Hand-over note after the visit to the rental firm

The customer rents ready-to-fly FPV racing quadcopters to clubs and track days in the United States. Novices crash them daily, and a depot technician has them flying again between heats. They want 3,000 a year.

**What it must do**
- Fly on seven-inch propellers. The firm's spares have a 5 mm bore.
- Carry 1.5 kg, battery included, and lift at least four times its all-up weight at full throttle.
- Take 4,200 W at full throttle, in bursts of five seconds.
- Weigh no more than 650 g without the battery.
- Lie in the firm's carrying case, 450 x 450 x 75 mm inside, ready to fly except for the battery.
- Let the pilot set the camera by hand from level to 45 degrees up.
- Have a damaged arm replaced at the trackside in 20 minutes with hex keys, leaving the electronics in place and no joint to solder.

**What it must fit**
- Six-cell packs, 25.2 V full, up to 45 mm wide and 100 mm long, with XT60 plugs and two 20 mm straps.
- 19 mm micro cameras with M2 side holes.
- 915 MHz handsets and 5.8 GHz goggles. Spare video antennas have SMA threads.

**Where it works**
Outdoors in dry weather, -10 to +40 °C, over grass and dust.

**Money and making**
The customer will pay about $450 each, so our works cost should stay under $300. We are a small metalworking and assembly firm. We are not set up to cut carbon laminate, and we do not wind motor coils.

## Design

**What the brief works out to**

1. **Load cases.** I allow 590 g for the aircraft, so it weighs (0.59 + 1.5) x 9.81 = 20.5 N all up. Four times that is 82 N, or 20.5 N a rotor. I design the structure for 25 N at each motor. That gives nearly 5 g, so the payload presses on the top plate with 1.5 x 5 x 9.81 = 74 N, taken as 75 N.

**Four discs, one pack and a case**

2. **A rigid square X, 320 mm across the motors.** Neighbouring motors stand 226.3 mm apart, and the 178 mm discs clear each other by 48 mm. Bringing the discs together, at 252 mm, would sweep the blades through the corners of a 45 x 100 mm pack. At 295 mm the discs would clear the longest pack, centred on its straps, by under 5 mm at its corners. At 320 mm they clear it by √(90.6² + 54.6²) - 89 = 17 mm, and pass over 17 mm outside the top plate.
3. **No folding arms.** The swept square is 226 + 178 = 404 mm, which fits the case as it is. Hinges would add cost and play where crashes hit hardest.
4. **An open frame of flat plates.** A moulded shell would need large tools, add mass and shut the draught off from the boards. The price aim favours sheet cut straight to outline.

**Arms that bend, and come off**

5. **Aluminium 7075, 13 mm wide and 5.5 mm thick.** Bought-in carbon plates would be lighter, but the mass limit does not need them and they add a supplier's margin. Nylon, at about 3 GPa against 70, would bend over twenty times as far.
6. **Eight triangular pockets from below.** They leave a 1 mm skin, side walls that thin toward the motor, and 1 mm ribs. At the first pocket's tip the moment is 25 N x 108 mm = 2,700 N mm. On a section modulus of about 33 mm³ that is 82 MPa. I expect peaks near 135 MPa at the pocket corners, against a yield near 500 MPa. The arms bend more than they would at 295 mm across: about 2 mm at the motor under 25 N, against 1.4 mm.
7. **A forked root.** Two M3 screws hold each arm between the bottom and clamp plates, and its root forks round a screw of the board stack. To change an arm, the technician opens its hook-and-loop straps by hand, takes out four motor screws and two arm screws, slackens the stack screw and slides the arm out. All seven screws are reached from below with one 2 mm key. The motor stays on its leads.
8. **A key between the roots.** It limits how far an arm can swing in its screw holes.

**Thrust and torque through a small motor**

9. **Direct drive, no gears.** I buy wound 28 x 7 mm stators, since we do not wind, and make the base, shaft, bell and ring. A propeller at 21,500 rpm should lift 24 N and take 0.30 N m. The motor gives 0.38 N m for five seconds. In a hover the torque is about 0.30 x 5.1 / 24 = 0.064 N m, against 0.15 N m continuous.
10. **Thrust goes into the lower bearing.** The shaft pulls up through an end screw and washer on the inner ring. The bearing is thus pushed against its shoulder, not out of its seat. The load is 25 N on a 4 x 9 x 4 mm bearing, whose life is to be tested. The journal slides through both bearings, so the rotor lifts off by hand once the end screw is out.
11. **A steel ring pressed on an aluminium bell.** The fit is 0.035 to 0.085 mm tight. At -10 °C the aluminium shrinks 0.010 mm more than the steel, which leaves at least 0.025 mm.
12. **Moulded polycarbonate propellers in two hands.** Each is clamped by an M5 nylon-insert nut on a 5 mm shaft, which suits the bore of the firm's spares.

**Boards, heat and a 60 A plug**

13. **One four-channel speed controller in the middle.** Four single controllers on the arms would sit where crashes happen, and would have to be moved at every arm change. Each channel is sized for 20 A continuous and 52 A for five seconds; full throttle needs 42 A.
14. **The flight controller above it.** Both boards stand on silicone grommets on four M3 screws, 30.5 mm square. The screws end 2.5 mm below the top plate, which leaves room for the battery straps.
15. **Leads.** Three 18 AWG leads run along the top of each arm under a 20 mm hook-and-loop strap. A 10 mm strap, through two slots in the top plate's tail, holds the pack's own lead midway between the rear discs. The two 12 AWG battery leads are tied to the tail deck, so a pull on the plug does not reach the solder. A 680 µF capacitor lies beside them.

**Camera and aerials**

16. **The camera hangs between two upright plates.** Their inner faces are 28 mm apart, and two 4.5 mm bushes narrow that to the 19 mm camera. One M2 screw on each side is both pivot and clamp. The lens rises through a notch in the top plate, and the tilt runs from 0 to 76 degrees.
17. **The video antenna trails behind the tail.** Its stalk passes between the rear discs. The 915 MHz dipole is strapped beside the rear left arm, with one leg along the arm and one behind the tail.

**Making 3,000 a year**

- Bottom, clamp, top and camera plates: laser-cut 6061 sheet, 2 or 2.5 mm, with no bends.
- Arms and key: milled from 5.5 mm plate. The pockets have 1.6 mm corner radii for the cutter.
- Standoffs, camera bushes, motor bases, bells, rings and shafts: turned. Both bearing seats are bored in one chucking, so they line up.
- Propellers and antenna holder: injection moulded, with draft.
- The two circuit boards: made and reflowed with their parts.
- Bought: stators, magnets, bearings, camera, radio units, plug, straps, fasteners.

**Assembly and service**

1. Build and balance the motors.
2. Press twelve clinch nuts into the clamp plate and fit the rear standoffs.
3. Lay the key and arms on the bottom plate, add the clamp plate and drive the screws.
4. Fit the motors, then the speed controller. Solder, tie and strap the leads.
5. Add the flight controller, camera, transmitter and antenna holder.
6. Screw on the top plate and loop the strap for the pack's lead through its tail. None of the aircraft's own leads hangs on the plate, so it lifts off for service.
7. Fit the antenna, check the motor directions, and fit the propellers last.

**Check against the brief**

- **Seven-inch propellers, 5 mm bore:** met; 178 mm, with a 5 mm shaft.
- **Payload 1.5 kg:** top plate met; at mid-span 75 N x 62.5 mm / 4 on 14 mm³ is 84 MPa, against a yield near 275 MPa. Flight to be tested.
- **Lift four times weight:** 4 x 24 / 20.5 = 4.7 by estimate, but missed while the pack's current is capped; to be tested on a thrust stand.
- **4,200 W for five seconds:** missed at the plug. The motors and controller are sized for the current, but 4,200 W less 2,700 W at the shafts leaves 1,500 W of heat, so the windings' temperature must be worked out. At the plug, 4,200 / 25.2 = 167 A is 2.8 times the XT60's lasting 60 A. The firm's packs fix the plug, so its heating must be tested and bursts perhaps limited. Until then the flight controller is set to cap the pack's current at 60 A, which puts four times the weight out of reach. If the plug can't bear five seconds, will the firm fit larger ones to its packs?
- **650 g:** the first budget was 480 g. The aluminium frame and the longer arms bring my sum to about 590 g with leads and straps. Inside the limit by estimate; to be weighed with the parts that must still be added.
- **Case:** met; about 409 x 404 x 60 mm with propellers and antenna.
- **Camera 0 to 45 degrees:** met; 0 to 76, set by hand once both pivot screws are slackened.
- **Arm change:** no soldering, the boards stay and one hex key is enough; 20 minutes to be tested. Tape, ties and thread lock would each time take a knife and fresh supplies. So reusable hook-and-loop straps hold the leads and the aerial, and the screws have a nylon patch where they meet their threads. A patch wears, so each spare arm comes with six new screws.
- **Daily crashes:** not shown. The arm sums cover steady thrust; crash loads and fatigue must be worked out, then tested.
- **Pack, straps, camera and SMA antenna:** met in size; the longest pack, centred on its straps, clears the rear discs by 17 mm at its corners. But it would rest on six screw heads, so a pad thicker than 1.65 mm must be added. At 295 mm across, the rear left disc would pass partly over the plug. It now passes beside it, but only 2 mm away seen from above, and the plug hangs on its leads. The strap at the top plate's tail holds the pack's lead in the gap between the rear discs. A tug to each side must still show that neither lead nor plug can reach the blades; if either can, the plug needs a fixed holder.
- **Radio links:** range to be tested. FCC authorisation isn't shown, and the model lacks the Remote ID that the FAA requires; the one must be obtained and the other added before release.
- **-10 to +40 °C, dry:** the ring's fit holds when cold. The speed controller relies on the propellers' draught, so its heat must be tested and long bench runs avoided. Grass and dust can reach the open boards, which need a coating that isn't in the model yet, and the motors, to be tested in dust.
- **Works cost under $300:** not costed, and the hours for 3,000 a year are not shown; both must be worked out before release. Flat plates, four identical arms, bought stators and mostly M3 screws serve it.

I also accept open boards that rule out rain, and propeller trailing edges thick enough to mould, which cost some efficiency. There is no fuse against leads shorted in a crash. That stays open: one that bears the burst must be added.

The model that follows has the XT60, not a larger plug. We'll hold back its release until a plug has borne the full five-second burst and the pack's lead has passed its tug, and until the additions, sums and tests named above are done.

design.py (build123d, millimetres) builds the pieces and their assembly, and ends with product, the parts list, where each made piece names the folder of its shop programs. Its other words: bodies: what moves as one, the first standing still; joins: how the copies of a body hold; joints: a tree, each at 0 in the pose drawn; holds_by: the pair that keeps a setting, or hand, or load; flexible: thin and springy; cables: drawn only; order: each copy with the way it comes from, and how far; show: about six seconds of the product at work; in_place: wound, tied or threaded where it sits; yearly: how many are made in a year; spec: the ratings, loads, sizes and flows of such a product; drives: what moves each axis; tools: tool points with their payload; balances: it walks, flies, swims or balances; tolerances: datums, sizes and fits that matter, by piece. Part 1 of 2:

FILE: design.py
"""Seven-inch FPV quadcopter: open plate frame, four outrunners, two boards, tilting camera. The nose points to -y."""
import math

from build123d import *


# Fasteners
BUTTON_HEADS = {2.5: (4.7, 1.4, 1.5), 3: (5.7, 1.65, 2)}  # ISO 7380: head across, head high, key
M3, M3_CORE, M3_CLEAR = 3, 2.5, 3.2
NUT_AF, NUT_H, LOCK_NUT_H = 5.5, 2.4, 4
PRESS_NUT_HOLE, PRESS_NUT_SHANK, PRESS_NUT_D, PRESS_NUT_H = 4.2, 0.9, 6.3, 1.5
SHORT_SCREW, MOTOR_SCREW, ARM_SCREW, VTX_SCREW, STACK_SCREW = 8, 8, 12, 12, 28  # the stack screws leave 2.5 for a battery strap

# Decks: the aircraft stands on the screw heads under its bottom plate
LOWER_T, ARM_T, TOP_T, SIDE_T = 2.5, 5.5, 2, 2
STANDOFF_D, SHORT_STANDOFF, STANDOFF_TAP, STANDOFF_EDGE = 5, 20, 7.5, 0.25
LONG_STANDOFF = SHORT_STANDOFF + LOWER_T + ARM_T
BOTTOM_Z = BUTTON_HEADS[M3][1]
ARM_Z = BOTTOM_Z + LOWER_T
CLAMP_Z = ARM_Z + ARM_T
DECK_Z = CLAMP_Z + LOWER_T
TOP_Z = DECK_Z + SHORT_STANDOFF
NOSE_POST, CHEEK_POST, WAIST_POST, TAIL_POST = (13, -65), (12.3, -28.5), (14.5, 34), (14, 65)
STACK_PITCH = 30.5  # 30.5 x 30.5 board pattern
VTX_POST = (STACK_PITCH / 2, 41.5)

# Arms, along their own x from the aircraft's centre; corners are (x, y, radius)
MOTOR_R = 320 / 2
ARM_ANGLES = (-45, -135, 135, 45)  # front left, front right, rear right, rear left
ARM_HALF = 6.5
ARM_ROOT = [(13, 5, 1.6), (24, ARM_HALF, 10)]
ARM_EDGE = [(136.5, ARM_HALF, 20), (153.5, 13.8, 14), (168.5, 12.8, 15), (177.5, 9.5, 2.8), (172, 3, 4)]
ARM_BOLTS, FORK_W = (30, 37), 3.4
MOTOR_PCD, MOTOR_HOLE_ANGLE, PAD_HOLE = 19, 45, 7  # 19 mm motor pattern
# Pockets under the arm leave a skin, two walls that thin toward the motor, and a zigzag of ribs against twist
TRUSS_FROM, TRUSS_TO, TRUSS_BAYS, TRUSS_WALLS, TRUSS_RIB, TRUSS_SKIN, TRUSS_CORNER = 40, 144.5, 8, (2.6, 1.2), 1, 1, 1.6
PAD_RECESS, PAD_RECESS_DEPTH = (20.4, 20.4, 3.5), 2  # for the motor screws' heads
STACK_R = STACK_PITCH / math.sqrt(2)
KEY_SIZE, KEY_PLAY, KEY_EDGE, CENTRE_HOLE = 34, 0.1, 0.8, 20

# Plates: the left half of each outline, from nose to tail
NOSE_EAR = [(9, -69.3, 3), (17.5, -69.3, 4.3)]
ARM_LOBES = [(34, -25, 6), (19.5, -9.5, 18), (19.5, 9.5, 18), (34, 25, 6)]
BOTTOM_EDGE = [(7, -66, 2), *NOSE_EAR, (17.5, -32, 3.5), (25.5, -34, 5), *ARM_LOBES, (25, 34, 6), (14, 23, 8)]
BOTTOM_WINDOW = [(3, -45, 1.5), (8, -34, 1.5)]
CLAMP_EDGE = [(12, -22, 6), (25, -34, 6), *ARM_LOBES, (23, 37, 4), (23, 50, 5), (18, 58, 8), (18, 69, 4)]
TOP_EDGE = [(9, -43, 1.5), *NOSE_EAR, (17.5, -26, 30), (19, -15.5, 2), (21, -13, 2), (21, 32, 1.5), (18.5, 33.5, 1.5), (18.5, 44, 5),
            (16.5, 47, 5), (16.5, 59.5, 4), (17.5, 62, 4), (17.5, 68.5, 3.5), (10, 68.5, 1), (10, 75.5, 2), (4.5, 75.5, 1), (3.2, 72, 0.8),
            (1.2, 72, 0.8), (0.6, 76.5, 0.5)]
TOP_WINDOW, TOP_WINDOW_YS = (17, 9.5, 2.5), (-12.8, 1.8)
TOP_CROSS_SLOT, TOP_CROSS_Y = (17, 2), -32.3
STRAP_SLOT, STRAP_AT = (42, 2), (16.3, 8.5)
PACK_STRAP_SLOT, PACK_STRAP_AT, PACK_LEAD_H = (11, 2), (6, 67), 4.5  # for the strap that keeps the pack's lead from the blades
TOP_PIN_D, TOP_PIN_X, TOP_PIN_YS = 2, 12, (-15.7, 8.5)
TOP_VENT, TOP_VENT_X, TOP_VENT_YS = (5, 1.7), 4, (15.5, 23)
TOP_DIAMOND = [(0, 28, 0.8), (5, 40.5, 1), (0, 49, 0.8), (-5, 40.5, 1)]
TOP_LEAF = [(10.8, 39.5, 0.8), (9.5, 51, 1.5), (1.2, 61.5, 0.8), (2.2, 50.5, 1.5)]
TOP_HOLE_D, TOP_HOLE_Y = 6, 65.5
TAB_L, TAB_PLAY, TAB_YS, TAB_RELIEF, SLOT_RELIEF = 5, 0.15, (-55.5, -38.5), 0.8, 0.25

# Camera and its plates
PIVOT_Y, PIVOT_Z, CAMERA_TILT, MOST_TILT = -47.5, 21, 40, 76
SIDE_X, SIDE_PINCH = 15, 0.04  # each shoulder stands proud of the standoffs, so that the decks pinch the plate
SIDE_FRONT, SIDE_REAR, SIDE_SCOOP, SIDE_SCOOP_LAND = -62, -31.5, 3.5, 3
SIDE_ARCS, SIDE_ARC_W = [(9, 190, 68), (9, 285, 65), (4.8, 20, 110), (4.8, 200, 100)], 1.6  # radius, start, sweep
CAMERA_W, CAMERA_BACK, CAMERA_FRONT, CAMERA_TAP = 19, 8, 5, 4.5  # 19 mm micro camera, with brass M2 inserts
LENS_NECK, LENS_D, LENS_FROM, LENS_TO, GLASS_D = 13, 15, 12, 19, 12.4  # M12 lens
M2, M2_CLEAR, PIVOT_SCREW = 2, 2.2, 10
BUSH_D, BUSH_EDGE = 6.5, 0.3
WAVE_D, WAVE_T = 4.5, 0.5  # DIN 137, drawn flat by its screw
BUSH_L = SIDE_X - SIDE_T / 2 - CAMERA_W / 2

# Motor 2807, heights from the arm's top
BASE_D, BASE_RIM, BASE_H, BASE_TOP_D = 28, 3, 4.5, 25
BASE_VENT_R, BASE_VENT_W, BASE_VENT_SWEEP, LEAD_SLOT_W, LEAD_SLOT_FROM, LEAD_SLOT_CORNER = 9.6, 4, 26, 7.6, 7.6, 2
SHOULDER_D, TUBE_D, TUBE_BORE, TUBE_TOP, LEAD_IN = 13.5, 11.96, 7.6, 17.5, 0.3
BEARING_BORE, BEARING_RACE, BEARING_D, BEARING_W = 4, 5.6, 9, 4  # 684
BALL_D, BALL_PCD, BALL_PLAY = 1.2, 6.3, 0.06
BEARING_ZS = (3, TUBE_TOP - BEARING_W)
STATOR_D, STATOR_BORE, STATOR_Z, STATOR_H, SLOTS = 28, 12, 8.5, 7, 12
YOKE_D, TOOTH_W, SHOE_FROM, SHOE_W, COIL_OVER, COIL_WIDTHS = 15.2, 2.2, 12.8, 6, 2.3, (3.7, 6)
POLES, MAGNET_SWEEP, AIR_GAP, GLUE_GAP = 14, 21, 0.25, 0.03
BELL_D, RING_Z, RING_TOP = 33.4, 5.5, 17.5
RING_BORE, SKIRT_BORE, SKIRT_TOP = 30.8, 31.8, 7.7  # 1.3 of iron carries the magnets' flux; below them the skirt is thinned
BEARING_SEAT, SHAFT_PRESS, RING_PRESS = 8.995, 0.027, 0.085  # the seat is K7; the shaft, H7/s6, and the ring, H7/u7, are drawn at their tightest
SPIGOT_D = RING_BORE + RING_PRESS
SPIGOT_Z, SPIGOT_BORE, BELL_DISH_Z, BELL_UNDER_Z, BELL_UNDER_D = STATOR_Z + STATOR_H, 29.3, 18.2, 19.3, 14
SPACER_W, SPACER_H = 1.15, 1.5  # teeth on the spigot that set the magnets' pitch
SPACER_Z = SPIGOT_Z - SPACER_H
PUTTY_T, PUTTY_H, PUTTY_SWEEP, PUTTY_Z = 0.9, 2, 24, 5.6
BELL_RIM_Z, BELL_CROWN_Z, SEAT_D, SEAT_Z = 19.2, 22.5, 13, 23.5
SPOKES, SPOKE_W, WINDOW_FROM, WINDOW_TO, WINDOW_CORNER = 6, 2.2, 7.2, 14.6, 1.6
SHAFT_D, SHAFT_PITCH, THREAD_FROM, SHAFT_TOP = 5, 0.8, 27, 40.5  # M5 propeller shaft, through the nut's nylon ring
JOURNAL_D, STEP_D, COLLAR_D, COLLAR_Z = 3.99, 5.2, 7, 18  # the journal slides through the bearings
END_FLOAT = 0.1  # the end screw seats on the shaft and can't preload the bearings
SHAFT_FOOT = BEARING_ZS[0] - END_FLOAT
END_THREAD, END_CORE, END_TAP, END_DRILL, END_SCREW = 2.5, 2.05, 5.5, 7.5, 5
WASHER_BORE, WASHER_D, WASHER_T = 2.7, 6, 0.5

# Propeller 7 x 3.5 x 3, heights from the hub's underside
PROP_R, BLADES, HUB_D, HUB_H, HUB_BORE, HUB_DRAFT = 178 / 2, 3, 13, 7, 5.03, 1
BLADE_CAMBER, BLADE_NOSE, BLADE_TAIL, BLADE_STATIONS = 0.035, 0.2, 0.75, 12
BLADE_WALL = 1.2  # fills in polycarbonate; the tail tapers below it on the fast outer part
BLADE_ROWS = [  # radius, leading edge (y, z), trailing edge (y, z), thickness, land of the trailing edge; the first rows flare into the solid hub
    (3.4, 5.4, 4.2, -5.3, 3.2, 5.2, 1.2), (7, 5.3, 5.1, -5.1, 2.9, 4.2, 1.2), (11, 6, 6.2, -5.4, 2.2, 3.4, 1.2), (18, 8.6, 7.6, -6.5, 1.3, 2.5, 1.2),
    (26, 11, 8.6, -7.2, 1.1, 2, 1.2), (35, 11.7, 8.8, -7, 1.6, 1.75, 1.2), (46, 11.1, 8.3, -6.2, 2.7, 1.6, 1), (57, 9.9, 7.6, -5.2, 3.6, 1.55, 0.8),
    (68, 8.3, 7, -4.2, 4.2, 1.5, 0.6), (79, 6.5, 6.6, -3.2, 4.7, 1.45, 0.6), (90, 4.4, 6.2, -2.2, 5.1, 1.4, 0.6)]
BLADE_TIP = [(81, 7.2), (86.6, 3.4), (PROP_R, -3.2)]  # the raked tip, an arc
BLADE_ANGLES = (83, 96, 46, 33)
CLOCKWISE = (True, False, True, False)
PROP_NUT_AF, PROP_NUT_FLANGE, PROP_NUT_H = 8.5, 11, 10

# Boards
BOARD_T, BOARD_HOLE = 1.6, 4
GROMMET_D, GROMMET_RIM = 6, 2
ESC_Z = DECK_Z + PRESS_NUT_H + GROMMET_RIM
FC_Z = ESC_Z + BOARD_T + 2 * GROMMET_RIM
ESC_HALF, ESC_WING, ESC_TAIL = 20.3, 22.5, 24.9  # 45 x 45.2
ESC_EDGE = [(ESC_HALF, -ESC_HALF, 5), (ESC_HALF, -13.6, 1), (ESC_WING, -12.6, 1), (ESC_WING, 12.6, 1), (ESC_HALF, 13.6, 1),
            (ESC_HALF, ESC_HALF, 5), (9, ESC_HALF, 1), (9, ESC_TAIL, 1)]
PHASE_X, PHASE_YS, PHASE_HOLE = 20.5, (2, 6, 10), 1.6
BATTERY_PAD, BATTERY_HOLE, CAP_PAD, CAP_HOLE = (5.6, 21.4), 3.2, (1.3, 23.2), 0.9  # plus on the right (-x)
SOLDER_D, SOLDER_H = 3.2, 2.4
FC_HALF, FC_CORNER = 19, 3.75
CHIP_AT, CHIP_BODY, CHIP_H, CHIP_SPAN, CHIP_ROW = (-2, 0), 10, 1.6, 12, 7.7  # LQFP-64
# JST SH sockets: board, ways, x, and the way along y that the mouth faces. Only the 9 V one has five ways, and both four-way ones have the same supply pins
SOCKETS = {"esc": ("esc", 8, 0, -1), "link": ("fc", 8, 4, -1), "camera": ("fc", 4, -6.5, -1), "video": ("fc", 5, -5, 1), "radio": ("fc", 4, 5, 1)}
SH_PITCH, SH_DEPTH, SH_H, SH_WALL, SH_SETBACK, SH_PLUG_IN, SH_PLUG_OUT, PLUG_GRIP = 1, 4.25, 2.9, 0.5, 0.8, 3, 1.8, 0.03

# Tail
CAP_D, CAP_L, CAP_AT, CAP_LEADS = 10, 20, (-6.2, 28.5), 5
TIE_W, TIE_T, TIE_SLOT, TIE_HEAD = 2.5, 1, (2, 3.2, 0.5), (4.5, 4.5, 3.5)
LEAD_TIE_AT, LEAD_TIE_ANGLE, LEAD_PITCH = (10.5, 51), -55, 4  # takes the plug's pull off the solder
VTX_W, VTX_FROM, VTX_TO, VTX_H, VTX_FINS, VTX_LUG = 26, 38.5, 58, 5, 8, 6
VTX_Z = SHORT_STANDOFF - VTX_H  # from the deck, 5 clear of the capacitor
POST_D, POST_EDGE = 6, 0.2  # M3 round spacer
MMCX_X, MMCX_NOSE, MMCX_BODY, PIGTAIL_D = -4, (2.4, 2.5), (3.5, 7), 1.4  # MMCX: diameters and lengths
RX_SIZE, FOAM_T, FOAM_SIZE = (20, 25, 3.5), 1, (10, 10)
FEED_SIZE, FEED_R, SLEEVE_EDGE = (18, 12, 4), 54, 1  # the aerial's sleeved feed, beside the left rear arm
FEED_Y = ARM_HALF + FOAM_T + FEED_SIZE[1] / 2
FEED_STRAP_FROM = 57  # outside the aerial's cross leg
DIPOLE_D, DIPOLE_L = 1.5, 78  # each leg a quarter wave at 915 MHz
HOLDER_EDGE = [(13.3, 59.5, 0.6), (13.3, 70.5, 1), (7.5, 83, 2)]
HOLDER_ROOM = [(9.3, 61.7, 1.5), (9.3, 72, 3), (6.4, 79, 0.8)]
HOLDER_NOSE_H, HOLDER_BAR_H, HOLDER_DRAFT, HOLDER_PLAY = 18, 7, 0.6, 0.1
SMA_D, SMA_PITCH, SMA_AF, SMA_HOLE, SMA_NUT_H, SMA_BARREL, SMA_Z = 6.35, 0.706, 8, 6.5, 2, 10.5, 24.2  # SMA, 1/4-36
SMA_WALL_Y, SMA_FACE_Y = HOLDER_ROOM[-1][1] + SMA_NUT_H, HOLDER_EDGE[-1][1]
SMA_PLUG_Y, SMA_PLUG_L, SMA_TAIL = 86.5, 8, 6
BOOT_L, BOOT_DS, COAX_D, STALK_BEND_R, STALK_RISE, STALK_L = 22, (7, 4.6), 3.8, 55, 14, 54
NECK_L, NECK_D, HEAD_D, HEAD_H = 9, 5, 34, 15
XT60_AT, XT60_YAW, XT60_PITCH = (20, 79, 23.5), 15, -10
XT60_W, XT60_H, XT60_L, XT60_PINS, SHEATH_L = 15.6, 8.1, 16, 7.2, 6  # XT60
STRAP_T, SLIM_STRAP_W, LEAD_STRAP_W, LEAD_STRAP_FROM = 1, 10, 20, 85  # hook-and-loop straps
LEAD_DOWN, LEAD_FLAT = 53, 65  # along the arm: where the motor's leads come down to it, and where they lie flat
PHASE_WIRE, BATTERY_WIRE, SIGNAL_WIRE = 2.2, 3.8, 0.8  # 18, 12 and 28 AWG
WIRE_PITCH, MOTOR_WIRE_PITCH = 3.6, 2.4

UP = (Align.CENTER, Align.CENTER, Align.MIN)
DOWN = (Align.CENTER, Align.CENTER, Align.MAX)


def pair(*points):
    """Each point and its twin on the other side."""
    return [(side * x, y) for x, y in points for side in (1, -1)]


def whole(half):
    """A symmetric outline from its left half."""
    return half + [(-x, y, r) for x, y, r in reversed(half)]


def on_arm(angle, along, across=0):
    c, s = math.cos(math.radians(angle)), math.sin(math.radians(angle))
    return along * c - across * s, along * s + across * c


def outline(corners):
    """A polygon with a radius at each corner."""
    with BuildSketch() as sketch:
        Polygon(*[c[:2] for c in corners], align=None)
        for x, y, r in corners:
            if r:
                fillet(sketch.vertices().sort_by_distance((x, y, 0))[0], r)
    return sketch.sketch


def section(points):
    """A half section (radius, height) to revolve about z."""
    with BuildSketch(Plane.XZ) as sketch:
        Polygon(*points, align=None)
    return sketch.sketch


def arc_slot(radius, start, sweep, width):
    with BuildSketch() as sketch:
        with BuildLine(mode=Mode.PRIVATE) as middle:
            CenterArc((0, 0), radius, start, sweep)
        SlotArc(middle.edges()[0], width)
    return sketch.sketch


STACK_HOLES = [on_arm(a, STACK_R) for a in ARM_ANGLES]
ARM_HOLES = [on_arm(a, r) for a in ARM_ANGLES for r in ARM_BOLTS]
NUT_HOLES = ARM_HOLES + STACK_HOLES
MOTOR_HOLES = [on_arm(MOTOR_HOLE_ANGLE + 90 * k, MOTOR_PCD / 2) for k in range(4)]
LONG_POSTS, SHORT_POSTS = pair(NOSE_POST, CHEEK_POST), pair(WAIST_POST, TAIL_POST)
TAB_SLOTS = pair(*[(SIDE_X, y) for y in TAB_YS])
# Ties through the tail deck: place, and the width and height of what they hold
TIES = [(Pos(CAP_AT[0], (WAIST_POST[1] + VTX_POST[1]) / 2), CAP_D, CAP_D),
        (Pos(*LEAD_TIE_AT) * Rot(0, 0, LEAD_TIE_ANGLE), LEAD_PITCH + BATTERY_WIRE, BATTERY_WIRE)]
ARM_OUTLINE = ARM_ROOT + ARM_EDGE + [(x, -y, r) for x, y, r in reversed(ARM_ROOT + ARM_EDGE)]


# ---------------------------------------------------------------- frame

def tab_slot():
    size = SIDE_T + TAB_PLAY, TAB_L + TAB_PLAY
    with BuildSketch() as slot:
        Rectangle(*size)
        with GridLocations(*size, 2, 2):
            Circle(SLOT_RELIEF)
    return slot.sketch


def truss_pockets():
    nodes = []
    for k in range(TRUSS_BAYS + 2):
        part = k / (TRUSS_BAYS + 1)
        wall = TRUSS_WALLS[0] + (TRUSS_WALLS[1] - TRUSS_WALLS[0]) * part
        nodes.append((TRUSS_FROM + (TRUSS_TO - TRUSS_FROM) * part, (-1) ** k * (ARM_HALF - wall + TRUSS_RIB / 2), TRUSS_CORNER + TRUSS_RIB / 2))
    with BuildSketch() as pockets:
        for k in range(TRUSS_BAYS):
            add(offset(outline(nodes[k:k + 3][::(-1) ** (k + 1)]), -TRUSS_RIB / 2, mode=Mode.PRIVATE))
    return pockets.sketch


def make_bottom_plate():
    with BuildPart() as plate:
        with BuildSketch():
            add(outline(whole(BOTTOM_EDGE)))
            add(outline(whole(BOTTOM_WINDOW)), mode=Mode.SUBTRACT)
            Circle(CENTRE_HOLE / 2, mode=Mode.SUBTRACT)
            with Locations(*TAB_SLOTS):
                add(tab_slot(), mode=Mode.SUBTRACT)
        extrude(amount=LOWER_T)
        with Locations(*LONG_POSTS, *NUT_HOLES):
            Hole(M3_CLEAR / 2)
    return plate.part


def make_arm():
    """The root forks round the stack screw: with that slackened and its own two screws out, the arm slides off, and the boards stay."""
    with BuildPart() as arm:
        with BuildSketch() as plan:
            add(outline(ARM_OUTLINE))
            SlotCenterToCenter(2 * STACK_R, FORK_W, mode=Mode.SUBTRACT)
            fillet(plan.vertices().group_by(Axis.X)[0].sort_by_distance((0, 0, 0))[:2], KEY_EDGE)
        extrude(amount=ARM_T)
        extrude(truss_pockets(), amount=ARM_T - TRUSS_SKIN, dir=(0, 0, 1), mode=Mode.SUBTRACT)
        with BuildSketch(), Locations((MOTOR_R, 0)):
            RectangleRounded(*PAD_RECESS)
        extrude(amount=PAD_RECESS_DEPTH, mode=Mode.SUBTRACT)
        with Locations(*[(r, 0) for r in ARM_BOLTS]):
            Hole(M3_CLEAR / 2)
        with Locations((MOTOR_R, 0)):
            Hole(PAD_HOLE / 2)
            with Locations(*MOTOR_HOLES):
                Hole(M3_CLEAR / 2)
    return arm.part


def make_arm_key():
    """The cross piece that the four arm roots wedge into."""
    with BuildPart() as key:
        with BuildSketch() as cross:
            Rectangle(KEY_SIZE, KEY_SIZE)
            root = offset(outline(ARM_OUTLINE), KEY_PLAY, mode=Mode.PRIVATE)
            with PolarLocations(0, 4, ARM_ANGLES[0]):
                add(root, mode=Mode.SUBTRACT)
            fillet([v for v in cross.vertices() if max(abs(v.X), abs(v.Y)) > KEY_SIZE / 2 - 0.01], KEY_EDGE)
        extrude(amount=ARM_T)
        Hole(CENTRE_HOLE / 2)
    return key.part


def make_clamp_plate():
    """Clamps the arms from above, and runs on as the tail deck."""
    with BuildPart() as plate:
        with BuildSketch():
            add(outline(whole(CLAMP_EDGE)))
            Circle(CENTRE_HOLE / 2, mode=Mode.SUBTRACT)
            for place, width, _ in TIES:
                with Locations(place), GridLocations(width + TIE_T, 0, 2, 1):
                    RectangleRounded(*TIE_SLOT, mode=Mode.SUBTRACT)
        extrude(amount=LOWER_T)
        with Locations(*SHORT_POSTS, *pair(VTX_POST)):
            Hole(M3_CLEAR / 2)
        with Locations(*NUT_HOLES):
            Hole(PRESS_NUT_HOLE / 2)
    return plate.part


def make_top_plate():
    with BuildPart() as plate:
        with BuildSketch():
            add(outline(whole(TOP_EDGE)))
            with Locations(*[(0, y) for y in TOP_WINDOW_YS]):
                RectangleRounded(*TOP_WINDOW, mode=Mode.SUBTRACT)
            with Locations((0, TOP_CROSS_Y)):
                SlotOverall(*TOP_CROSS_SLOT, mode=Mode.SUBTRACT)
            with Locations(*pair(STRAP_AT)):
                SlotOverall(*STRAP_SLOT, rotation=90, mode=Mode.SUBTRACT)
            with Locations(*pair(PACK_STRAP_AT)):
                SlotOverall(*PACK_STRAP_SLOT, rotation=90, mode=Mode.SUBTRACT)
            with Locations(*pair(*[(TOP_VENT_X, y) for y in TOP_VENT_YS])):
                SlotOverall(*TOP_VENT, rotation=90, mode=Mode.SUBTRACT)
            with Locations(*TAB_SLOTS):
                add(tab_slot(), mode=Mode.SUBTRACT)
            for window in (TOP_DIAMOND, TOP_LEAF, [(-x, y, r) for x, y, r in reversed(TOP_LEAF)]):
                add(outline(window), mode=Mode.SUBTRACT)
        extrude(amount=TOP_T)
        with Locations(*LONG_POSTS, *SHORT_POSTS, *pair(VTX_POST)):
            Hole(M3_CLEAR / 2)
        with Locations(*pair(*[(TOP_PIN_X, y) for y in TOP_PIN_YS])):
            Hole(TOP_PIN_D / 2)
        with Locations((0, TOP_HOLE_Y)):
            Hole(TOP_HOLE_D / 2)
    return plate.part


def make_camera_plate():
    """Lies flat about the camera's pivot: x toward the tail, y up."""
    front, rear, low, high = SIDE_FRONT - PIVOT_Y, SIDE_REAR - PIVOT_Y, ARM_Z - SIDE_PINCH - PIVOT_Z, TOP_Z + SIDE_PINCH - PIVOT_Z
    with BuildPart() as plate:
        with BuildSketch():
            with BuildLine():
                scoop = (rear, low + SIDE_SCOOP_LAND), (rear - SIDE_SCOOP, (low + high) / 2), (rear, high - SIDE_SCOOP_LAND)
                Polyline(scoop[2], (rear, high), (front, high), (front, low), (rear, low), scoop[0])
                ThreePointArc(*scoop)
            make_face()
            for y in TAB_YS:
                with Locations((y - PIVOT_Y, (low + high) / 2)):
                    Rectangle(TAB_L, LONG_STANDOFF + 2 * TOP_T)
                    with GridLocations(TAB_L + 2 * TAB_RELIEF, high - low, 2, 2):
                        Circle(TAB_RELIEF, mode=Mode.SUBTRACT)  # lets the shoulder sit flat
            for arc in SIDE_ARCS:
                add(arc_slot(*arc, SIDE_ARC_W), mode=Mode.SUBTRACT)
        extrude(amount=SIDE_T)
        Hole(M2_CLEAR / 2)
    return plate.part


def make_standoff(length):
    with BuildPart() as post:
        Cylinder(STANDOFF_D / 2, length, align=UP)
        chamfer(post.edges().filter_by(GeomType.CIRCLE), STANDOFF_EDGE)
        Hole(M3_CORE / 2)
        with Locations(Plane.XY.offset(length), -Plane.XY):
            CounterSinkHole(M3 / 2, M3 / 2 + STANDOFF_EDGE, STANDOFF_TAP, 90)
    return post.part


def make_long_standoff():
    return make_standoff(LONG_STANDOFF)


def make_short_standoff():
    return make_standoff(SHORT_STANDOFF)


def make_camera_bush():
    with BuildPart() as bush:
        Cylinder(BUSH_D / 2, BUSH_L, align=UP)
        chamfer(bush.edges().filter_by(GeomType.CIRCLE), BUSH_EDGE)
        Hole(M2_CLEAR / 2)
    return bush.part


def flange_pocket(length):
    """The hexagon that keeps the SMA socket from turning, from the flange's seat forward."""
    with BuildPart() as pocket:
        with BuildSketch(Plane.XZ.offset(-SMA_WALL_Y)), Locations((0, SMA_Z - DECK_Z)):
            RegularPolygon((SMA_AF + HOLDER_PLAY) / 2, 6, major_radius=False)
        extrude(amount=length)
    return pocket.part


def make_antenna_holder():
    """Stands on the tail deck; its two saddles take the tail standoffs, and the top plate keeps it down."""
    front, knee, nose, saddle = HOLDER_EDGE[0][1], HOLDER_EDGE[1][1], HOLDER_ROOM[-1][1], (STANDOFF_D + HOLDER_PLAY) / 2
    with BuildPart() as holder:
        extrude(outline(whole(HOLDER_EDGE)), amount=SHORT_STANDOFF, taper=HOLDER_DRAFT)
        extrude(outline(whole(HOLDER_ROOM)), amount=SHORT_STANDOFF, taper=-HOLDER_DRAFT, mode=Mode.SUBTRACT)
        with Locations(*pair(TAIL_POST)):
            Cone(saddle, saddle + SHORT_STANDOFF * math.tan(math.radians(HOLDER_DRAFT)), SHORT_STANDOFF, align=UP, mode=Mode.SUBTRACT)
        with BuildSketch(Plane.YZ):
            Polygon((knee, SHORT_STANDOFF), (nose, HOLDER_NOSE_H), (SMA_FACE_Y, HOLDER_NOSE_H), (SMA_FACE_Y, SHORT_STANDOFF), align=None)
        extrude(amount=TAIL_POST[0], both=True, mode=Mode.SUBTRACT)
        with BuildSketch(Plane.XZ.offset(-front)):  # the pigtail's way in
            with Locations((0, SHORT_STANDOFF)):
                Trapezoid(2 * SMA_AF, SHORT_STANDOFF - HOLDER_BAR_H, 80, rotation=180, align=(Align.CENTER, Align.MIN))
        extrude(amount=front - TAIL_POST[1], mode=Mode.SUBTRACT)
        with Locations(Plane((0, SMA_FACE_Y, SMA_Z - DECK_Z), z_dir=(0, 1, 0))):
            Hole(SMA_HOLE / 2, 2 * (SMA_FACE_Y - SMA_WALL_Y))
        add(flange_pocket(2 * SMA_NUT_H), mode=Mode.SUBTRACT)
    return holder.part


# ---------------------------------------------------------------- motor

def base_vent():
    return arc_slot(BASE_VENT_R, -BASE_VENT_SWEEP / 2, BASE_VENT_SWEEP, BASE_VENT_W)


def lead_slot():
    with BuildSketch() as slot:
        with Locations((-LEAD_SLOT_FROM, 0)):
            RectangleRounded(BASE_D / 2, LEAD_SLOT_W, LEAD_SLOT_CORNER, align=(Align.MAX, Align.CENTER))
    return slot.sketch


def make_motor_base():
    seat, low, high = BEARING_SEAT / 2, BEARING_ZS[0] + BEARING_W, BEARING_ZS[1]
    with BuildPart() as base:
        revolve(section([
            (seat + LEAD_IN, 0), (BASE_D / 2 - LEAD_IN, 0), (BASE_D / 2, LEAD_IN), (BASE_D / 2, BASE_RIM), (BASE_TOP_D / 2, BASE_H),
            (SHOULDER_D / 2, BASE_H), (SHOULDER_D / 2, STATOR_Z), (TUBE_D / 2, STATOR_Z), (TUBE_D / 2, TUBE_TOP - LEAD_IN), (TUBE_D / 2 - LEAD_IN, TUBE_TOP),
            (seat + LEAD_IN, TUBE_TOP), (seat, TUBE_TOP - LEAD_IN), (seat, high), (TUBE_BORE / 2, high), (TUBE_BORE / 2, low), (seat, low), (seat, LEAD_IN)]), Axis.Z)
        with BuildSketch():
            with PolarLocations(0, 3, -90, 270):
                add(base_vent())
            add(lead_slot())
        extrude(amount=BASE_H, mode=Mode.SUBTRACT)
        with Locations(*MOTOR_HOLES):
            Hole(M3 / 2)
    return base.part


def bell_window():
    """The opening between two spokes, about +x."""
    half = 180 / SPOKES
    with BuildSketch() as window:
        Circle(WINDOW_TO)
        Circle(WINDOW_FROM, mode=Mode.SUBTRACT)
        with Locations((SPOKE_W / 2 / math.sin(math.radians(half)), 0)):
            Polygon((0, 0), on_arm(-half, BELL_D), on_arm(half, BELL_D), align=None, mode=Mode.INTERSECT)
        fillet(window.vertices(), WINDOW_CORNER)
    return window.sketch


def magnet_seat():
    """The gap between two teeth of the spigot, about +x."""
    half = 180 / POLES
    with BuildSketch() as seat:
        with Locations((SPACER_W / 2 / math.sin(math.radians(half)), 0)):
            Polygon((0, 0), on_arm(-half, BELL_D / 2), on_arm(half, BELL_D / 2), align=None)
    return seat.sketch


def make_motor_bell():
    bore, spigot = SHAFT_D / 2, SPIGOT_D / 2
    with BuildPart() as bell:
        revolve(section([
            (bore + LEAD_IN, BELL_UNDER_Z), (BELL_UNDER_D / 2, BELL_UNDER_Z), (SPIGOT_BORE / 2, BELL_DISH_Z), (SPIGOT_BORE / 2, SPACER_Z),
            (spigot - LEAD_IN, SPACER_Z), (spigot, SPACER_Z + LEAD_IN), (spigot, RING_TOP), (BELL_D / 2, RING_TOP), (BELL_D / 2, BELL_RIM_Z),
            (SEAT_D / 2, BELL_CROWN_Z), (SEAT_D / 2, SEAT_Z), (bore, SEAT_Z), (bore, BELL_UNDER_Z + LEAD_IN)]), Axis.Z)
        with BuildSketch(Plane.XY.offset(SPIGOT_Z)):
            with PolarLocations(0, SPOKES):
                add(bell_window())
        extrude(amount=SEAT_Z - SPIGOT_Z, mode=Mode.SUBTRACT)
        with BuildSketch(Plane.XY.offset(SPACER_Z)):
            with PolarLocations(0, POLES, MAGNET_SWEEP / 2):
                add(magnet_seat())
        extrude(amount=SPACER_H, mode=Mode.SUBTRACT)
    return bell.part


def make_rotor_ring():
    with BuildPart() as ring:
        with Locations((0, 0, RING_Z)):
            Cylinder(BELL_D / 2, RING_TOP - RING_Z, align=UP)
        Hole(RING_BORE / 2, RING_TOP)
        chamfer(ring.edges().filter_by(GeomType.CIRCLE).group_by(Axis.Z)[-1].sort_by(SortBy.RADIUS)[0], LEAD_IN)
        revolve(section([(0, RING_Z), (SKIRT_BORE / 2, RING_Z), (SKIRT_BORE / 2, SKIRT_TOP), (RING_BORE / 2, STATOR_Z), (0, STATOR_Z)]), Axis.Z, mode=Mode.SUBTRACT)
    return ring.part


def make_motor_shaft():
    foot, journal, seat = SHAFT_FOOT, JOURNAL_D / 2, (SHAFT_D + SHAFT_PRESS) / 2
    point = END_CORE / 2 / math.tan(math.radians(59))
    with BuildPart() as shaft:
        revolve(section([
            (END_THREAD / 2, foot), (journal - LEAD_IN, foot), (journal, foot + LEAD_IN), (journal, TUBE_TOP), (STEP_D / 2, TUBE_TOP), (STEP_D / 2, COLLAR_Z),
            (COLLAR_D / 2, COLLAR_Z), (COLLAR_D / 2, BELL_UNDER_Z), (seat, BELL_UNDER_Z), (seat, SEAT_Z - LEAD_IN), (SHAFT_D / 2, SEAT_Z),
            (SHAFT_D / 2, SHAFT_TOP - 2 * LEAD_IN), (SHAFT_D / 2 - 2 * LEAD_IN, SHAFT_TOP), (0, SHAFT_TOP),
            (0, foot + END_DRILL + point), (END_CORE / 2, foot + END_DRILL), (END_CORE / 2, foot + END_TAP), (END_THREAD / 2, foot + END_TAP)]), Axis.Z)
    return shaft.part


def make_stator_core():
    with BuildPart() as core:
        with BuildSketch(Plane.XY.offset(STATOR_Z)):
            Circle(YOKE_D / 2)
            with PolarLocations(0, SLOTS):
                Rectangle(SHOE_FROM, TOOTH_W, align=(Align.MIN, Align.CENTER))
            with PolarLocations(SHOE_FROM, SLOTS):
                Rectangle(SHOE_W, SHOE_W, align=(Align.MIN, Align.CENTER))
            Circle(STATOR_D / 2, mode=Mode.INTERSECT)
            Circle(STATOR_BORE / 2, mode=Mode.SUBTRACT)
        extrude(amount=STATOR_H)
    return core.part


def make_stator_winding():
    with BuildPart() as coil:
        for x, width in zip((YOKE_D / 2, SHOE_FROM), COIL_WIDTHS):
            with BuildSketch(Plane.YZ.offset(x)):
                SlotOverall(STATOR_H + 2 * COIL_OVER, width, rotation=90)
        loft()
        Box(STATOR_D, TOOTH_W, STATOR_H, mode=Mode.SUBTRACT)
    with BuildPart() as winding:
        with Locations((0, 0, STATOR_Z + STATOR_H / 2)), PolarLocations(0, SLOTS):
            add(coil.part)
        with BuildSketch(Plane.XY.offset(STATOR_Z - 0.8)):  # the wires from coil to coil
            Circle(YOKE_D / 2 + 0.8)
            Circle(YOKE_D / 2 - 0.4, mode=Mode.SUBTRACT)
        extrude(amount=-1)
    return winding.part


def make_arc_magnet():
    inner, outer = STATOR_D / 2 + AIR_GAP, RING_BORE / 2 - GLUE_GAP
    with BuildPart() as magnet:
        revolve(section([(inner, STATOR_Z), (outer, STATOR_Z), (outer, SPIGOT_Z), (inner, SPIGOT_Z)]), Axis.Z, MAGNET_SWEEP)
    return magnet.part


def make_balancing_putty():
    """Two beads lie in the ring's skirt. Opposite, they cancel; the balancing machine says how far to move them together, for up to 0.6 g mm."""
    outer = SKIRT_BORE / 2 - GLUE_GAP
    with BuildPart() as bead:
        with BuildSketch(Plane.XZ), Locations((outer, PUTTY_Z)):
            Rectangle(PUTTY_T, PUTTY_H, align=(Align.MAX, Align.MIN))
        revolve(axis=Axis.Z, revolution_arc=PUTTY_SWEEP)
    return bead.part


def make_tube(bore, outside, length):
    with BuildPart() as tube:
        Cylinder(outside / 2, length, align=UP)
        Hole(bore / 2)
    return tube.part


def make_bearing_outer_ring():
    with BuildPart() as ring:
        add(make_tube(BEARING_RACE + 0.4, BEARING_D, BEARING_W))
        with Locations(Plane.XY.offset(BEARING_W), -Plane.XY):
            Hole(TUBE_BORE / 2, 0.3)  # the shields lie below the faces
        with Locations((0, 0, BEARING_W / 2)):
            Torus(BALL_PCD / 2, BALL_D / 2)  # the row of balls
    return ring.part


def make_bearing_inner_ring():
    with BuildPart() as ring:
        add(make_tube(BEARING_BORE, BEARING_RACE, BEARING_W))
        with Locations((0, 0, BEARING_W / 2)):
            Torus(BALL_PCD / 2, (BALL_D + BALL_PLAY) / 2, mode=Mode.SUBTRACT)
    return ring.part


# ---------------------------------------------------------------- propeller

def blade_point(row, u, thick=1):
    """A point of the aerofoil: u runs from the trailing edge on the face (-1) round the nose (0) to the trailing edge on the back (1)."""
    r, lead_y, lead_z, trail_y, trail_z, full, land = row
    chord, aft = lead_y - trail_y, u * u
    middle = lead_z + (trail_z - lead_z) * aft + BLADE_CAMBER * chord * 4 * aft * (1 - aft)
    body = BLADE_WALL + (full - BLADE_WALL) * 2.6 * abs(u) * (1 - aft)  # thickest at a third of the chord
    nose, tail = math.tanh(u * math.sqrt(chord / BLADE_NOSE)), (BLADE_WALL - land) * aft ** (chord / BLADE_TAIL)
    return Vector(r, chord * aft - lead_y, middle + thick * nose * (body - tail) / 2)


def make_clockwise_propeller():
    stations = [k / BLADE_STATIONS for k in range(-BLADE_STATIONS, BLADE_STATIONS + 1)]
    with BuildPart() as blade:
        sections = []
        for row in BLADE_ROWS:
            aerofoil = Edge.make_spline([blade_point(row, u) for u in stations], parameters=stations)
            sections.append(Face(Wire([aerofoil, Edge.make_line(aerofoil @ 1, aerofoil @ 0)])))
        loft(sections)
        with BuildSketch():
            with BuildLine():
                tip = [(x, -y) for x, y in BLADE_TIP]
                ThreePointArc(*tip)
                Polyline(tip[2], (PROP_R + HUB_D, tip[2][1]), (PROP_R + HUB_D, tip[0][1]), tip[0])
            make_face()
        extrude(amount=2 * HUB_H, both=True, mode=Mode.SUBTRACT)
    with BuildPart() as propeller:
        Cone(HUB_D / 2, HUB_D / 2 - HUB_H * math.tan(math.radians(HUB_DRAFT)), HUB_H, align=UP)
        with PolarLocations(0, BLADES):
            add(blade.part)
        Cylinder(HUB_BORE / 2, HUB_H, align=UP, mode=Mode.SUBTRACT)
    return propeller.part


def make_anticlockwise_propeller():
    with BuildPart() as propeller:
        mirror(make_clockwise_propeller(), Plane.XZ)
    return propeller.part


# ---------------------------------------------------------------- boards

PHASE_PADS = pair(*[(PHASE_X, end * y) for end in (-1, 1) for y in PHASE_YS])


def make_speed_controller():
    with BuildPart() as board:
        extrude(outline(whole(ESC_EDGE)), amount=BOARD_T)
        for places, d in ((STACK_HOLES, BOARD_HOLE), (PHASE_PADS, PHASE_HOLE), (pair(BATTERY_PAD), BATTERY_HOLE), (pair(CAP_PAD), CAP_HOLE)):
            with Locations(*places):
                Hole(d / 2)
    return board.part


def make_flight_controller():
    with BuildPart() as board:
        with BuildSketch():
            RectangleRounded(2 * FC_HALF, 2 * FC_HALF, FC_CORNER)
        extrude(amount=BOARD_T)
        with Locations(*STACK_HOLES):
            Hole(BOARD_HOLE / 2)
    return board.part


def make_solder_joint():
    with BuildPart() as joint:
        with Locations((0, 0, SOLDER_H - SOLDER_D / 2)):
            Sphere(SOLDER_D / 2)
        split(bisect_by=Plane.XY)
    return joint.part


def make_processor():
    with BuildPart() as chip:
        Box(CHIP_BODY, CHIP_BODY, CHIP_H, align=UP)
        with PolarLocations(0, 2, 0, 180):
            Box(CHIP_SPAN, CHIP_ROW, CHIP_H / 4, align=UP)  # the rows of legs
    return chip.part


def make_grommet():
    """The board's underside lies at z = 0."""
    bore, waist, rim = M3 / 2 + 0.05, BOARD_HOLE / 2, GROMMET_D / 2
    with BuildPart() as grommet:
        revolve(section([(bore, -GROMMET_RIM), (rim, -GROMMET_RIM), (rim, 0), (waist, 0), (waist, BOARD_T), (rim, BOARD_T),
                         (rim, BOARD_T + GROMMET_RIM), (bore, BOARD_T + GROMMET_RIM)]), Axis.Z)
        fillet(grommet.edges().filter_by(GeomType.CIRCLE).group_by(SortBy.RADIUS)[-1], 0.4)
    return grommet.part


def make_socket(ways):
    """JST SH, side entry: the mouth at y = 0 faces -y."""
    with BuildPart() as socket:
        Box((ways + 2) * SH_PITCH, SH_DEPTH, SH_H, align=(Align.CENTER, Align.MIN, Align.MIN))
        with Locations((0, 0, SH_WALL)):
            Box((ways + 0.6) * SH_PITCH, SH_PLUG_IN, SH_H - 2 * SH_WALL, align=(Align.CENTER, Align.MIN, Align.MIN), mode=Mode.SUBTRACT)
    return socket.part


def make_plug(ways):
    with BuildPart() as plug:
        with Locations((0, 0, SH_H / 2)):
            Box((ways + 0.6) * SH_PITCH + PLUG_GRIP, SH_PLUG_IN, SH_H - 2 * SH_WALL, align=(Align.CENTER, Align.MIN, Align.CENTER))
            Box((ways + 2) * SH_PITCH, SH_PLUG_OUT, SH_H - SH_WALL, align=(Align.CENTER, Align.MAX, Align.CENTER))
    return plug.part


# ---------------------------------------------------------------- bought units

def make_camera():
    """About its pivot, looking along z."""
    with BuildPart() as camera:
        with BuildSketch(Plane.XY.offset(-CAMERA_BACK)):
            RectangleRounded(CAMERA_W, CAMERA_W, 2)
        extrude(amount=CAMERA_BACK + CAMERA_FRONT)
        chamfer(camera.faces().sort_by(Axis.Z)[-1].edges(), 0.8)
        with Locations((0, 0, CAMERA_FRONT)):
            Cylinder(LENS_D / 2, 3, align=UP)  # lock ring
            Cylinder(LENS_NECK / 2, LENS_FROM - CAMERA_FRONT, align=UP)
        with Locations((0, 0, LENS_FROM)):
            Cylinder(LENS_D / 2, LENS_TO - LENS_FROM, align=UP)
        fillet(camera.edges().group_by(Axis.Z)[-1], 0.5)
        with Locations((0, 0, LENS_TO)):
            Hole(GLASS_D / 2, 1.5)
        with Locations(Plane.YZ.offset(CAMERA_W / 2), (-Plane.YZ).offset(CAMERA_W / 2)):
            Hole(M2 / 2, CAMERA_TAP)
    return camera.part


def make_camera_lens():
    with BuildPart() as lens:
        with BuildSketch(Plane.XZ):
            with BuildLine():
                rim, crown = (GLASS_D / 2, LENS_TO - 0.8), (0, LENS_TO + 0.7)
                Polyline(crown, (0, LENS_TO - 1.5), (GLASS_D / 2, LENS_TO - 1.5), rim)
                TangentArc(crown, rim, tangent=(1, 0))
            make_face()
        revolve(axis=Axis.Z)
    return lens.part


def make_video_transmitter():
    """A flat finned case with two screw holes of the 30.5 board pattern. The top plate clamps it on its posts and takes its heat. Its sockets face nose and tail."""
    middle, mouth = (VTX_FROM + VTX_TO) / 2, ((SOCKETS["video"][1] + 0.6) * SH_PITCH, SH_PLUG_IN, SH_H - 2 * SH_WALL)
    with BuildPart() as vtx:
        with BuildSketch(Plane.XY.offset(VTX_Z)):
            with Locations((0, middle)):
                RectangleRounded(VTX_W, VTX_TO - VTX_FROM, 1.5)
            with Locations((0, VTX_POST[1])):
                SlotCenterToCenter(STACK_PITCH, VTX_LUG)
        extrude(amount=VTX_H)
        with Locations((0, middle, VTX_Z + VTX_H)), GridLocations(2.6, 0, VTX_FINS, 1):
            Box(1.4, VTX_TO - VTX_FROM, 1.5, align=DOWN, mode=Mode.SUBTRACT)
        with Locations(*pair(VTX_POST)):
            Hole(M3_CLEAR / 2, SHORT_STANDOFF)
        with Locations((SOCKETS["video"][2], VTX_FROM, VTX_Z + SH_WALL)):
            Box(*mouth, align=(Align.CENTER, Align.MIN, Align.MIN), mode=Mode.SUBTRACT)
        with Locations(Plane((MMCX_X, VTX_TO, VTX_Z + MMCX_BODY[0] / 2), z_dir=(0, 1, 0))):
            Hole(MMCX_NOSE[0] / 2, MMCX_NOSE[1])
    return vtx.part


def make_sleeved_board(size):
    with BuildPart() as sleeve:
        Box(*size, align=DOWN)
        fillet(sleeve.edges().filter_by(Axis.X), SLEEVE_EDGE)
    return sleeve.part


def make_receiver_aerial():
    """A dipole whose legs leave the feed at a right angle: one along the arm, the other away behind the tail."""
    with BuildPart() as aerial:
        add(make_sleeved_board(FEED_SIZE))
        with Locations(*[Plane((0, 0, DIPOLE_D - FEED_SIZE[2]), z_dir=way) for way in ((1, 0, 0), (0, 1, 0))]):
            Cylinder(DIPOLE_D / 2, DIPOLE_L, align=UP)
    return aerial.part


def make_foam_tape(size):
    with BuildPart() as foam:
        Box(*size, FOAM_T, align=UP)
    return foam.part


def make_capacitor():
    with BuildPart() as can:
        Cylinder(CAP_D / 2, CAP_L, align=UP)
        fillet(can.edges().filter_by(GeomType.CIRCLE), 0.6)
        with Locations((0, 0, 2.5)):
            Torus(CAP_D / 2 + 0.3, 0.7, mode=Mode.SUBTRACT)
    return can.part


def make_cable_tie(width, height):
    """Over what lies on the tail deck along y, and back under the deck, whose top is z = 0."""
    with BuildPart() as tie:
        with BuildSketch(Plane.XZ), Locations((0, height / 2)):
            for grow, mode in ((TIE_T, Mode.ADD), (0, Mode.SUBTRACT)):
                if width > height:
                    SlotOverall(width + 2 * grow, height + 2 * grow, mode=mode)
                else:
                    Circle(height / 2 + grow, mode=mode)
                Rectangle(width + 2 * grow, height / 2 + LOWER_T + grow, align=(Align.CENTER, Align.MAX), mode=mode)
        extrude(amount=TIE_W / 2, both=True)
        with Locations((0, 0, -LOWER_T)):
            Box(*TIE_HEAD, align=DOWN)
    return tie.part


def make_arm_strap(width, side=ARM_HALF, height=ARM_T):
    """Round an arm and its three leads, and whatever lies beside them out to side and up to height; the arm's underside is z = 0."""
    top, half = ARM_T + PHASE_WIRE + 0.2, WIRE_PITCH + PHASE_WIRE / 4
    with BuildPart() as strap:
        with BuildSketch(Plane.YZ):
            inside = Polygon((-ARM_HALF, 0), (side, 0), (side, height), (half + 0.4, top), (-half - 0.4, top), (-ARM_HALF, ARM_T), align=None)
            offset(amount=STRAP_T)
            add(inside, mode=Mode.SUBTRACT)
        extrude(amount=width)
    return strap.part


def make_pack_lead_strap():
    """Holds the pack's lead down on the top plate, whose underside is z = 0."""
    width, height = 2 * PACK_STRAP_AT[0] - STRAP_T, TOP_T + PACK_LEAD_H
    with BuildPart() as strap:
        with BuildSketch(Plane.XZ), Locations((0, height / 2)):
            for grow, mode in ((STRAP_T, Mode.ADD), (0, Mode.SUBTRACT)):
                RectangleRounded(width + 2 * grow, height + 2 * grow, 0.5 + grow, mode=mode)
        extrude(amount=SLIM_STRAP_W / 2, both=True)
    return strap.part


def make_hexagon(across, height, bore):
    with BuildPart() as nut:
        with BuildSketch():
            RegularPolygon(across / 2, 6, major_radius=False)
        extrude(amount=height)
        edge = 0.06 * across
        revolve(section([(0, 0), (across / 2, 0), (0.6 * across, edge), (0.6 * across, height - edge), (across / 2, height), (0, height)]), Axis.Z, mode=Mode.INTERSECT)
        if bore:
            Hole(bore / 2)
    return nut.part


def make_sma_socket():
    """Bulkhead socket of the transmitter's pigtail; its flange bears at z = 0."""
    with BuildPart() as socket:
        with Locations((0, 0, -SMA_NUT_H)):
            add(make_hexagon(SMA_AF, SMA_NUT_H, 0))
        Cylinder(SMA_D / 2, SMA_BARREL, align=UP)
        Cylinder(COAX_D / 2, SMA_TAIL, align=DOWN)
    return socket.part


def make_pigtail_plug():
    """Its nose snaps into the transmitter, whose face lies at z = 0."""
    with BuildPart() as plug:
        Cylinder(MMCX_BODY[0] / 2, MMCX_BODY[1], align=UP)
        chamfer(plug.edges().group_by(Axis.Z)[-1], 0.6)
        Cylinder((MMCX_NOSE[0] + PLUG_GRIP) / 2, MMCX_NOSE[1], align=DOWN)
    return plug.part


def make_antenna_plug():
    with BuildPart() as plug:
        add(make_hexagon(SMA_AF, SMA_PLUG_L, 0))
        Hole(SMA_D / 2, SMA_WALL_Y + SMA_BARREL - SMA_PLUG_Y)
    return plug.part


def make_antenna_boot():
    with BuildPart() as boot:
        with Locations((0, 0, SMA_PLUG_L)):
            Cone(BOOT_DS[0] / 2, BOOT_DS[1] / 2, BOOT_L, align=UP)
        Hole(COAX_D / 2, SMA_PLUG_L + BOOT_L)
    return boot.part


def stalk_path():
    with BuildLine(Plane.YZ) as path:
        run = Line((0, SMA_PLUG_L), (0, SMA_PLUG_L + BOOT_L))
        bend = JernArc(run @ 1, (0, 1), STALK_BEND_R, -STALK_RISE)
        PolarLine(bend @ 1, STALK_L, 90 - STALK_RISE)
    return path.wire()

def make_antenna_stalk():
    with BuildPart() as stalk:
        with BuildSketch(Plane.XY.offset(SMA_PLUG_L)):
            Circle(COAX_D / 2)
        sweep(path=stalk_path())
    return stalk.part


def make_antenna_head():
    """From the stalk's end along z."""
    with BuildPart() as head:
        with BuildSketch(Plane.XZ):
            add(outline([(0, 0, 0), (NECK_D / 2, 0, 0), (NECK_D / 2, NECK_L - 1, 1), (HEAD_D / 2, NECK_L + 1, 2),
                         (HEAD_D / 2, NECK_L + HEAD_H - 2, 4), (0, NECK_L + HEAD_H, 0)]))
            with Locations((HEAD_D / 2, NECK_L + HEAD_H / 2)):
                Circle(0.3, mode=Mode.SUBTRACT)  # the lid's seam
        revolve(axis=Axis.Z)
        with Locations((0, 0, NECK_L)), PolarLocations(NECK_D, 3, 90):
            Hole(1.2, 3)
    return head.part


def xt60_face(grow):
    w, h = XT60_W / 2 + grow, XT60_H / 2 + grow
    return outline([(-w, -h, 0.6), (w - 2.6, -h, 0.6), (w, 2.6 - h, 0.6), (w, h - 2.6, 0.6), (w - 2.6, h, 0.6), (-w, h, 0.6)])


def make_battery_plug():
    with BuildPart() as plug:
        with Locations((0, 0, SHEATH_L)):
            add(extrude(xt60_face(0), amount=XT60_L, mode=Mode.PRIVATE))
        with BuildSketch(Plane.XY.offset(SHEATH_L + XT60_L)):
            add(xt60_face(-0.9))
            with GridLocations(XT60_PINS, 0, 2, 1):
                Circle(3.5 / 2, mode=Mode.SUBTRACT)
        extrude(amount=-XT60_L / 2, mode=Mode.SUBTRACT)
    return plug.part


def make_plug_sheath():
    with BuildPart() as sheath:
        with BuildSketch():
            add(xt60_face(-1))
        with BuildSketch(Plane.XY.offset(SHEATH_L)):
            add(xt60_face(0))
        loft()
    return sheath.part


# ---------------------------------------------------------------- standard parts

def make_button_screw(d, length):
    across, high, key = BUTTON_HEADS[d]
    with BuildPart() as screw:
        with BuildSketch(Plane.XZ):
            with BuildLine():
                crown, rim = (0.6 * key, high), (across / 2, 0.15 * high)
                Polyline(crown, (0, high), (0, -length), (0.38 * d, -length), (d / 2, 0.12 * d - length), (d / 2, 0), (across / 2, 0), rim)
                RadiusArc(crown, rim, 0.6 * across)
            make_face()
        revolve(axis=Axis.Z)
        with BuildSketch(Plane.XY.offset(high)):
            RegularPolygon(key / 2, 6, major_radius=False)
        extrude(amount=-0.6 * high, mode=Mode.SUBTRACT)
    return screw.part


def make_pivot_screw():
    with BuildPart() as screw:
        Cylinder(2, 1.6, align=UP)
        fillet(screw.edges().group_by(Axis.Z)[-1], 0.85)
        Cylinder(M2 / 2, PIVOT_SCREW, align=DOWN)
        with Locations((0, 0, 1.6)), PolarLocations(0, 2, 0, 180):
            Box(2, 0.5, 0.9, align=DOWN, mode=Mode.SUBTRACT)
    return screw.part


def make_transmitter_post():
    with BuildPart() as post:
        Cylinder(POST_D / 2, VTX_Z, align=UP)
        chamfer(post.edges().filter_by(GeomType.CIRCLE), POST_EDGE)
        Hole(M3 / 2)
        chamfer(post.edges().filter_by(GeomType.CIRCLE).sort_by(SortBy.RADIUS)[:2], LEAD_IN)
    return post.part


def make_press_nut():
    with BuildPart() as nut:
        Cylinder(PRESS_NUT_D / 2, PRESS_NUT_H, align=UP)
        Cylinder(PRESS_NUT_HOLE / 2, PRESS_NUT_SHANK, align=DOWN)
        Hole(M3 / 2)
    return nut.part


def make_lock_nut():
    with BuildPart() as nut:
        add(make_hexagon(NUT_AF, NUT_H, 0))
        Cylinder(2.6, LOCK_NUT_H, align=UP)
        fillet(nut.edges().group_by(Axis.Z)[-1], 0.4)
        Hole(M3 / 2)
    return nut.part


def make_propeller_nut():
    with BuildPart() as nut:
        add(make_hexagon(PROP_NUT_AF, 0.7 * PROP_NUT_H, 0))
        revolve(section([(0, 0), (PROP_NUT_FLANGE / 2, 0), (PROP_NUT_FLANGE / 2, 0.8), (PROP_NUT_AF / 2 - 0.05, 1.8), (PROP_NUT_AF / 2 - 0.05, PROP_NUT_H), (0, PROP_NUT_H)]), Axis.Z)
        fillet(nut.edges().group_by(Axis.Z)[-1], 1)
        Hole(SHAFT_D / 2)
    return nut.part


# ---------------------------------------------------------------- places

FLIP = Rot(180, 0, 0)
ARMS = [Rot(0, 0, a) * Pos(0, 0, ARM_Z) for a in ARM_ANGLES]
MOTORS = [arm * Pos(MOTOR_R, 0, ARM_T) for arm in ARMS]
PROPS = [Pos(*on_arm(a, MOTOR_R), CLAMP_Z + SEAT_Z) * Rot(0, 0, blade) for a, blade in zip(ARM_ANGLES, BLADE_ANGLES)]
PROP_NUTS = [prop * Pos(0, 0, HUB_H) for prop in PROPS]
PIVOT = Pos(0, PIVOT_Y, PIVOT_Z)
CAMERA = PIVOT * Rot(90 - CAMERA_TILT, 0, 0)
CAMERA_SIDES = [PIVOT * Rot(0, 90 * side, 0) for side in (1, -1)]
AFT = Rot(-90, 0, 0) * Rot(0, 0, 180)  # z toward the tail, y up
SMA = Pos(0, SMA_WALL_Y, SMA_Z) * AFT
ANTENNA = Pos(0, SMA_PLUG_Y, SMA_Z) * AFT
ANTENNA_HEAD = ANTENNA * Pos(stalk_path() @ 1) * Rot(-STALK_RISE, 0, 0)
XT60 = Pos(XT60_AT) * Rot(0, 0, XT60_YAW) * Rot(XT60_PITCH, 0, 0) * AFT * Rot(0, 0, 180)
CAPACITOR = Pos(*CAP_AT, DECK_Z + CAP_D / 2) * AFT
CAPACITOR_TIE, LEAD_TIE = (Pos(0, 0, DECK_Z) * place for place, *_ in TIES)
PROCESSOR = Pos(*CHIP_AT, FC_Z + BOARD_T)
RECEIVER = Pos(0, 0, FC_Z + BOARD_T + CHIP_H + FOAM_T + RX_SIZE[2])  # leaves 3.2 under the top plate for battery straps
FEED = ARMS[3] * Pos(FEED_R, FEED_Y, FEED_SIZE[2])
FEED_STRAP = ARMS[3] * Pos(FEED_STRAP_FROM, 0, 0)
FEED_TAPE = ARMS[3] * Pos(FEED_R, ARM_HALF, FEED_SIZE[2] / 2) * Rot(-90, 0, 0)
VTX_MOUTH = Pos(SOCKETS["video"][2], VTX_FROM, DECK_Z + VTX_Z)
MMCX = Pos(MMCX_X, VTX_TO, DECK_Z + VTX_Z + MMCX_BODY[0] / 2) * AFT
BOARDS = {"esc": (ESC_HALF, ESC_Z), "fc": (FC_HALF, FC_Z)}
MOUTHS = {name: Pos(x, way * (BOARDS[board][0] - SH_SETBACK), BOARDS[board][1] + BOARD_T) * Rot(0, 0, 90 + 90 * way)
          for name, (board, ways, x, way) in SOCKETS.items()}

if __name__ == "__main__":
    arm, camera_plate, bush = make_arm(), make_camera_plate(), make_camera_bush()
    long_standoff, short_standoff = make_long_standoff(), make_short_standoff()
    base, bell, ring, shaft = make_motor_base(), make_motor_bell(), make_rotor_ring(), make_motor_shaft()
    core, winding, magnet = make_stator_core(), make_stator_winding(), make_arc_magnet()
    outer_ring, inner_ring = make_bearing_outer_ring(), make_bearing_inner_ring()
    washer, end_screw = make_tube(WASHER_BORE, WASHER_D, WASHER_T), make_button_screw(END_THREAD, END_SCREW)
    clockwise, anticlockwise, propeller_nut = make_clockwise_propeller(), make_anticlockwise_propeller(), make_propeller_nut()
    short_screw, motor_screw, arm_screw, stack_screw = (make_button_screw(M3, n) for n in (SHORT_SCREW, MOTOR_SCREW, ARM_SCREW, STACK_SCREW))
    transmitter_post, transmitter_screw = make_transmitter_post(), make_button_screw(M3, VTX_SCREW)
    press_nut, lock_nut, pivot_screw = make_press_nut(), make_lock_nut(), make_pivot_screw()
    grommet, lead_strap, wave_washer = make_grommet(), make_arm_strap(LEAD_STRAP_W), make_tube(M2_CLEAR, WAVE_D, WAVE_T)
    putty, solder, video_plug = make_balancing_putty(), make_solder_joint(), make_plug(5)
    wide_socket, wide_plug, small_socket, small_plug = make_socket(8), make_plug(8), make_socket(4), make_plug(4)
    assembly = Compound(children=[
        Pos(0, 0, BOTTOM_Z) * make_bottom_plate(),  # Bottom plate-1
        Pos(0, 0, ARM_Z) * make_arm_key(),  # Arm key-1
        *[place * arm for place in ARMS],  # Arm
        Pos(0, 0, CLAMP_Z) * make_clamp_plate(),  # Clamp plate-1
        Pos(0, 0, TOP_Z) * make_top_plate(),  # Top plate-1
        *[PIVOT * Pos(side * SIDE_X - SIDE_T / 2, 0, 0) * Plane.YZ.location * camera_plate for side in (1, -1)],  # Camera plate
        *[Pos(x, y, ARM_Z) * long_standoff for x, y in LONG_POSTS],  # Long standoff
        *[Pos(x, y, DECK_Z) * short_standoff for x, y in SHORT_POSTS],  # Short standoff
        *[Pos(x, y, DECK_Z) * press_nut for x, y in NUT_HOLES],  # Press nut
        *[Pos(x, y, BOTTOM_Z) * FLIP * arm_screw for x, y in ARM_HOLES],  # Arm screw
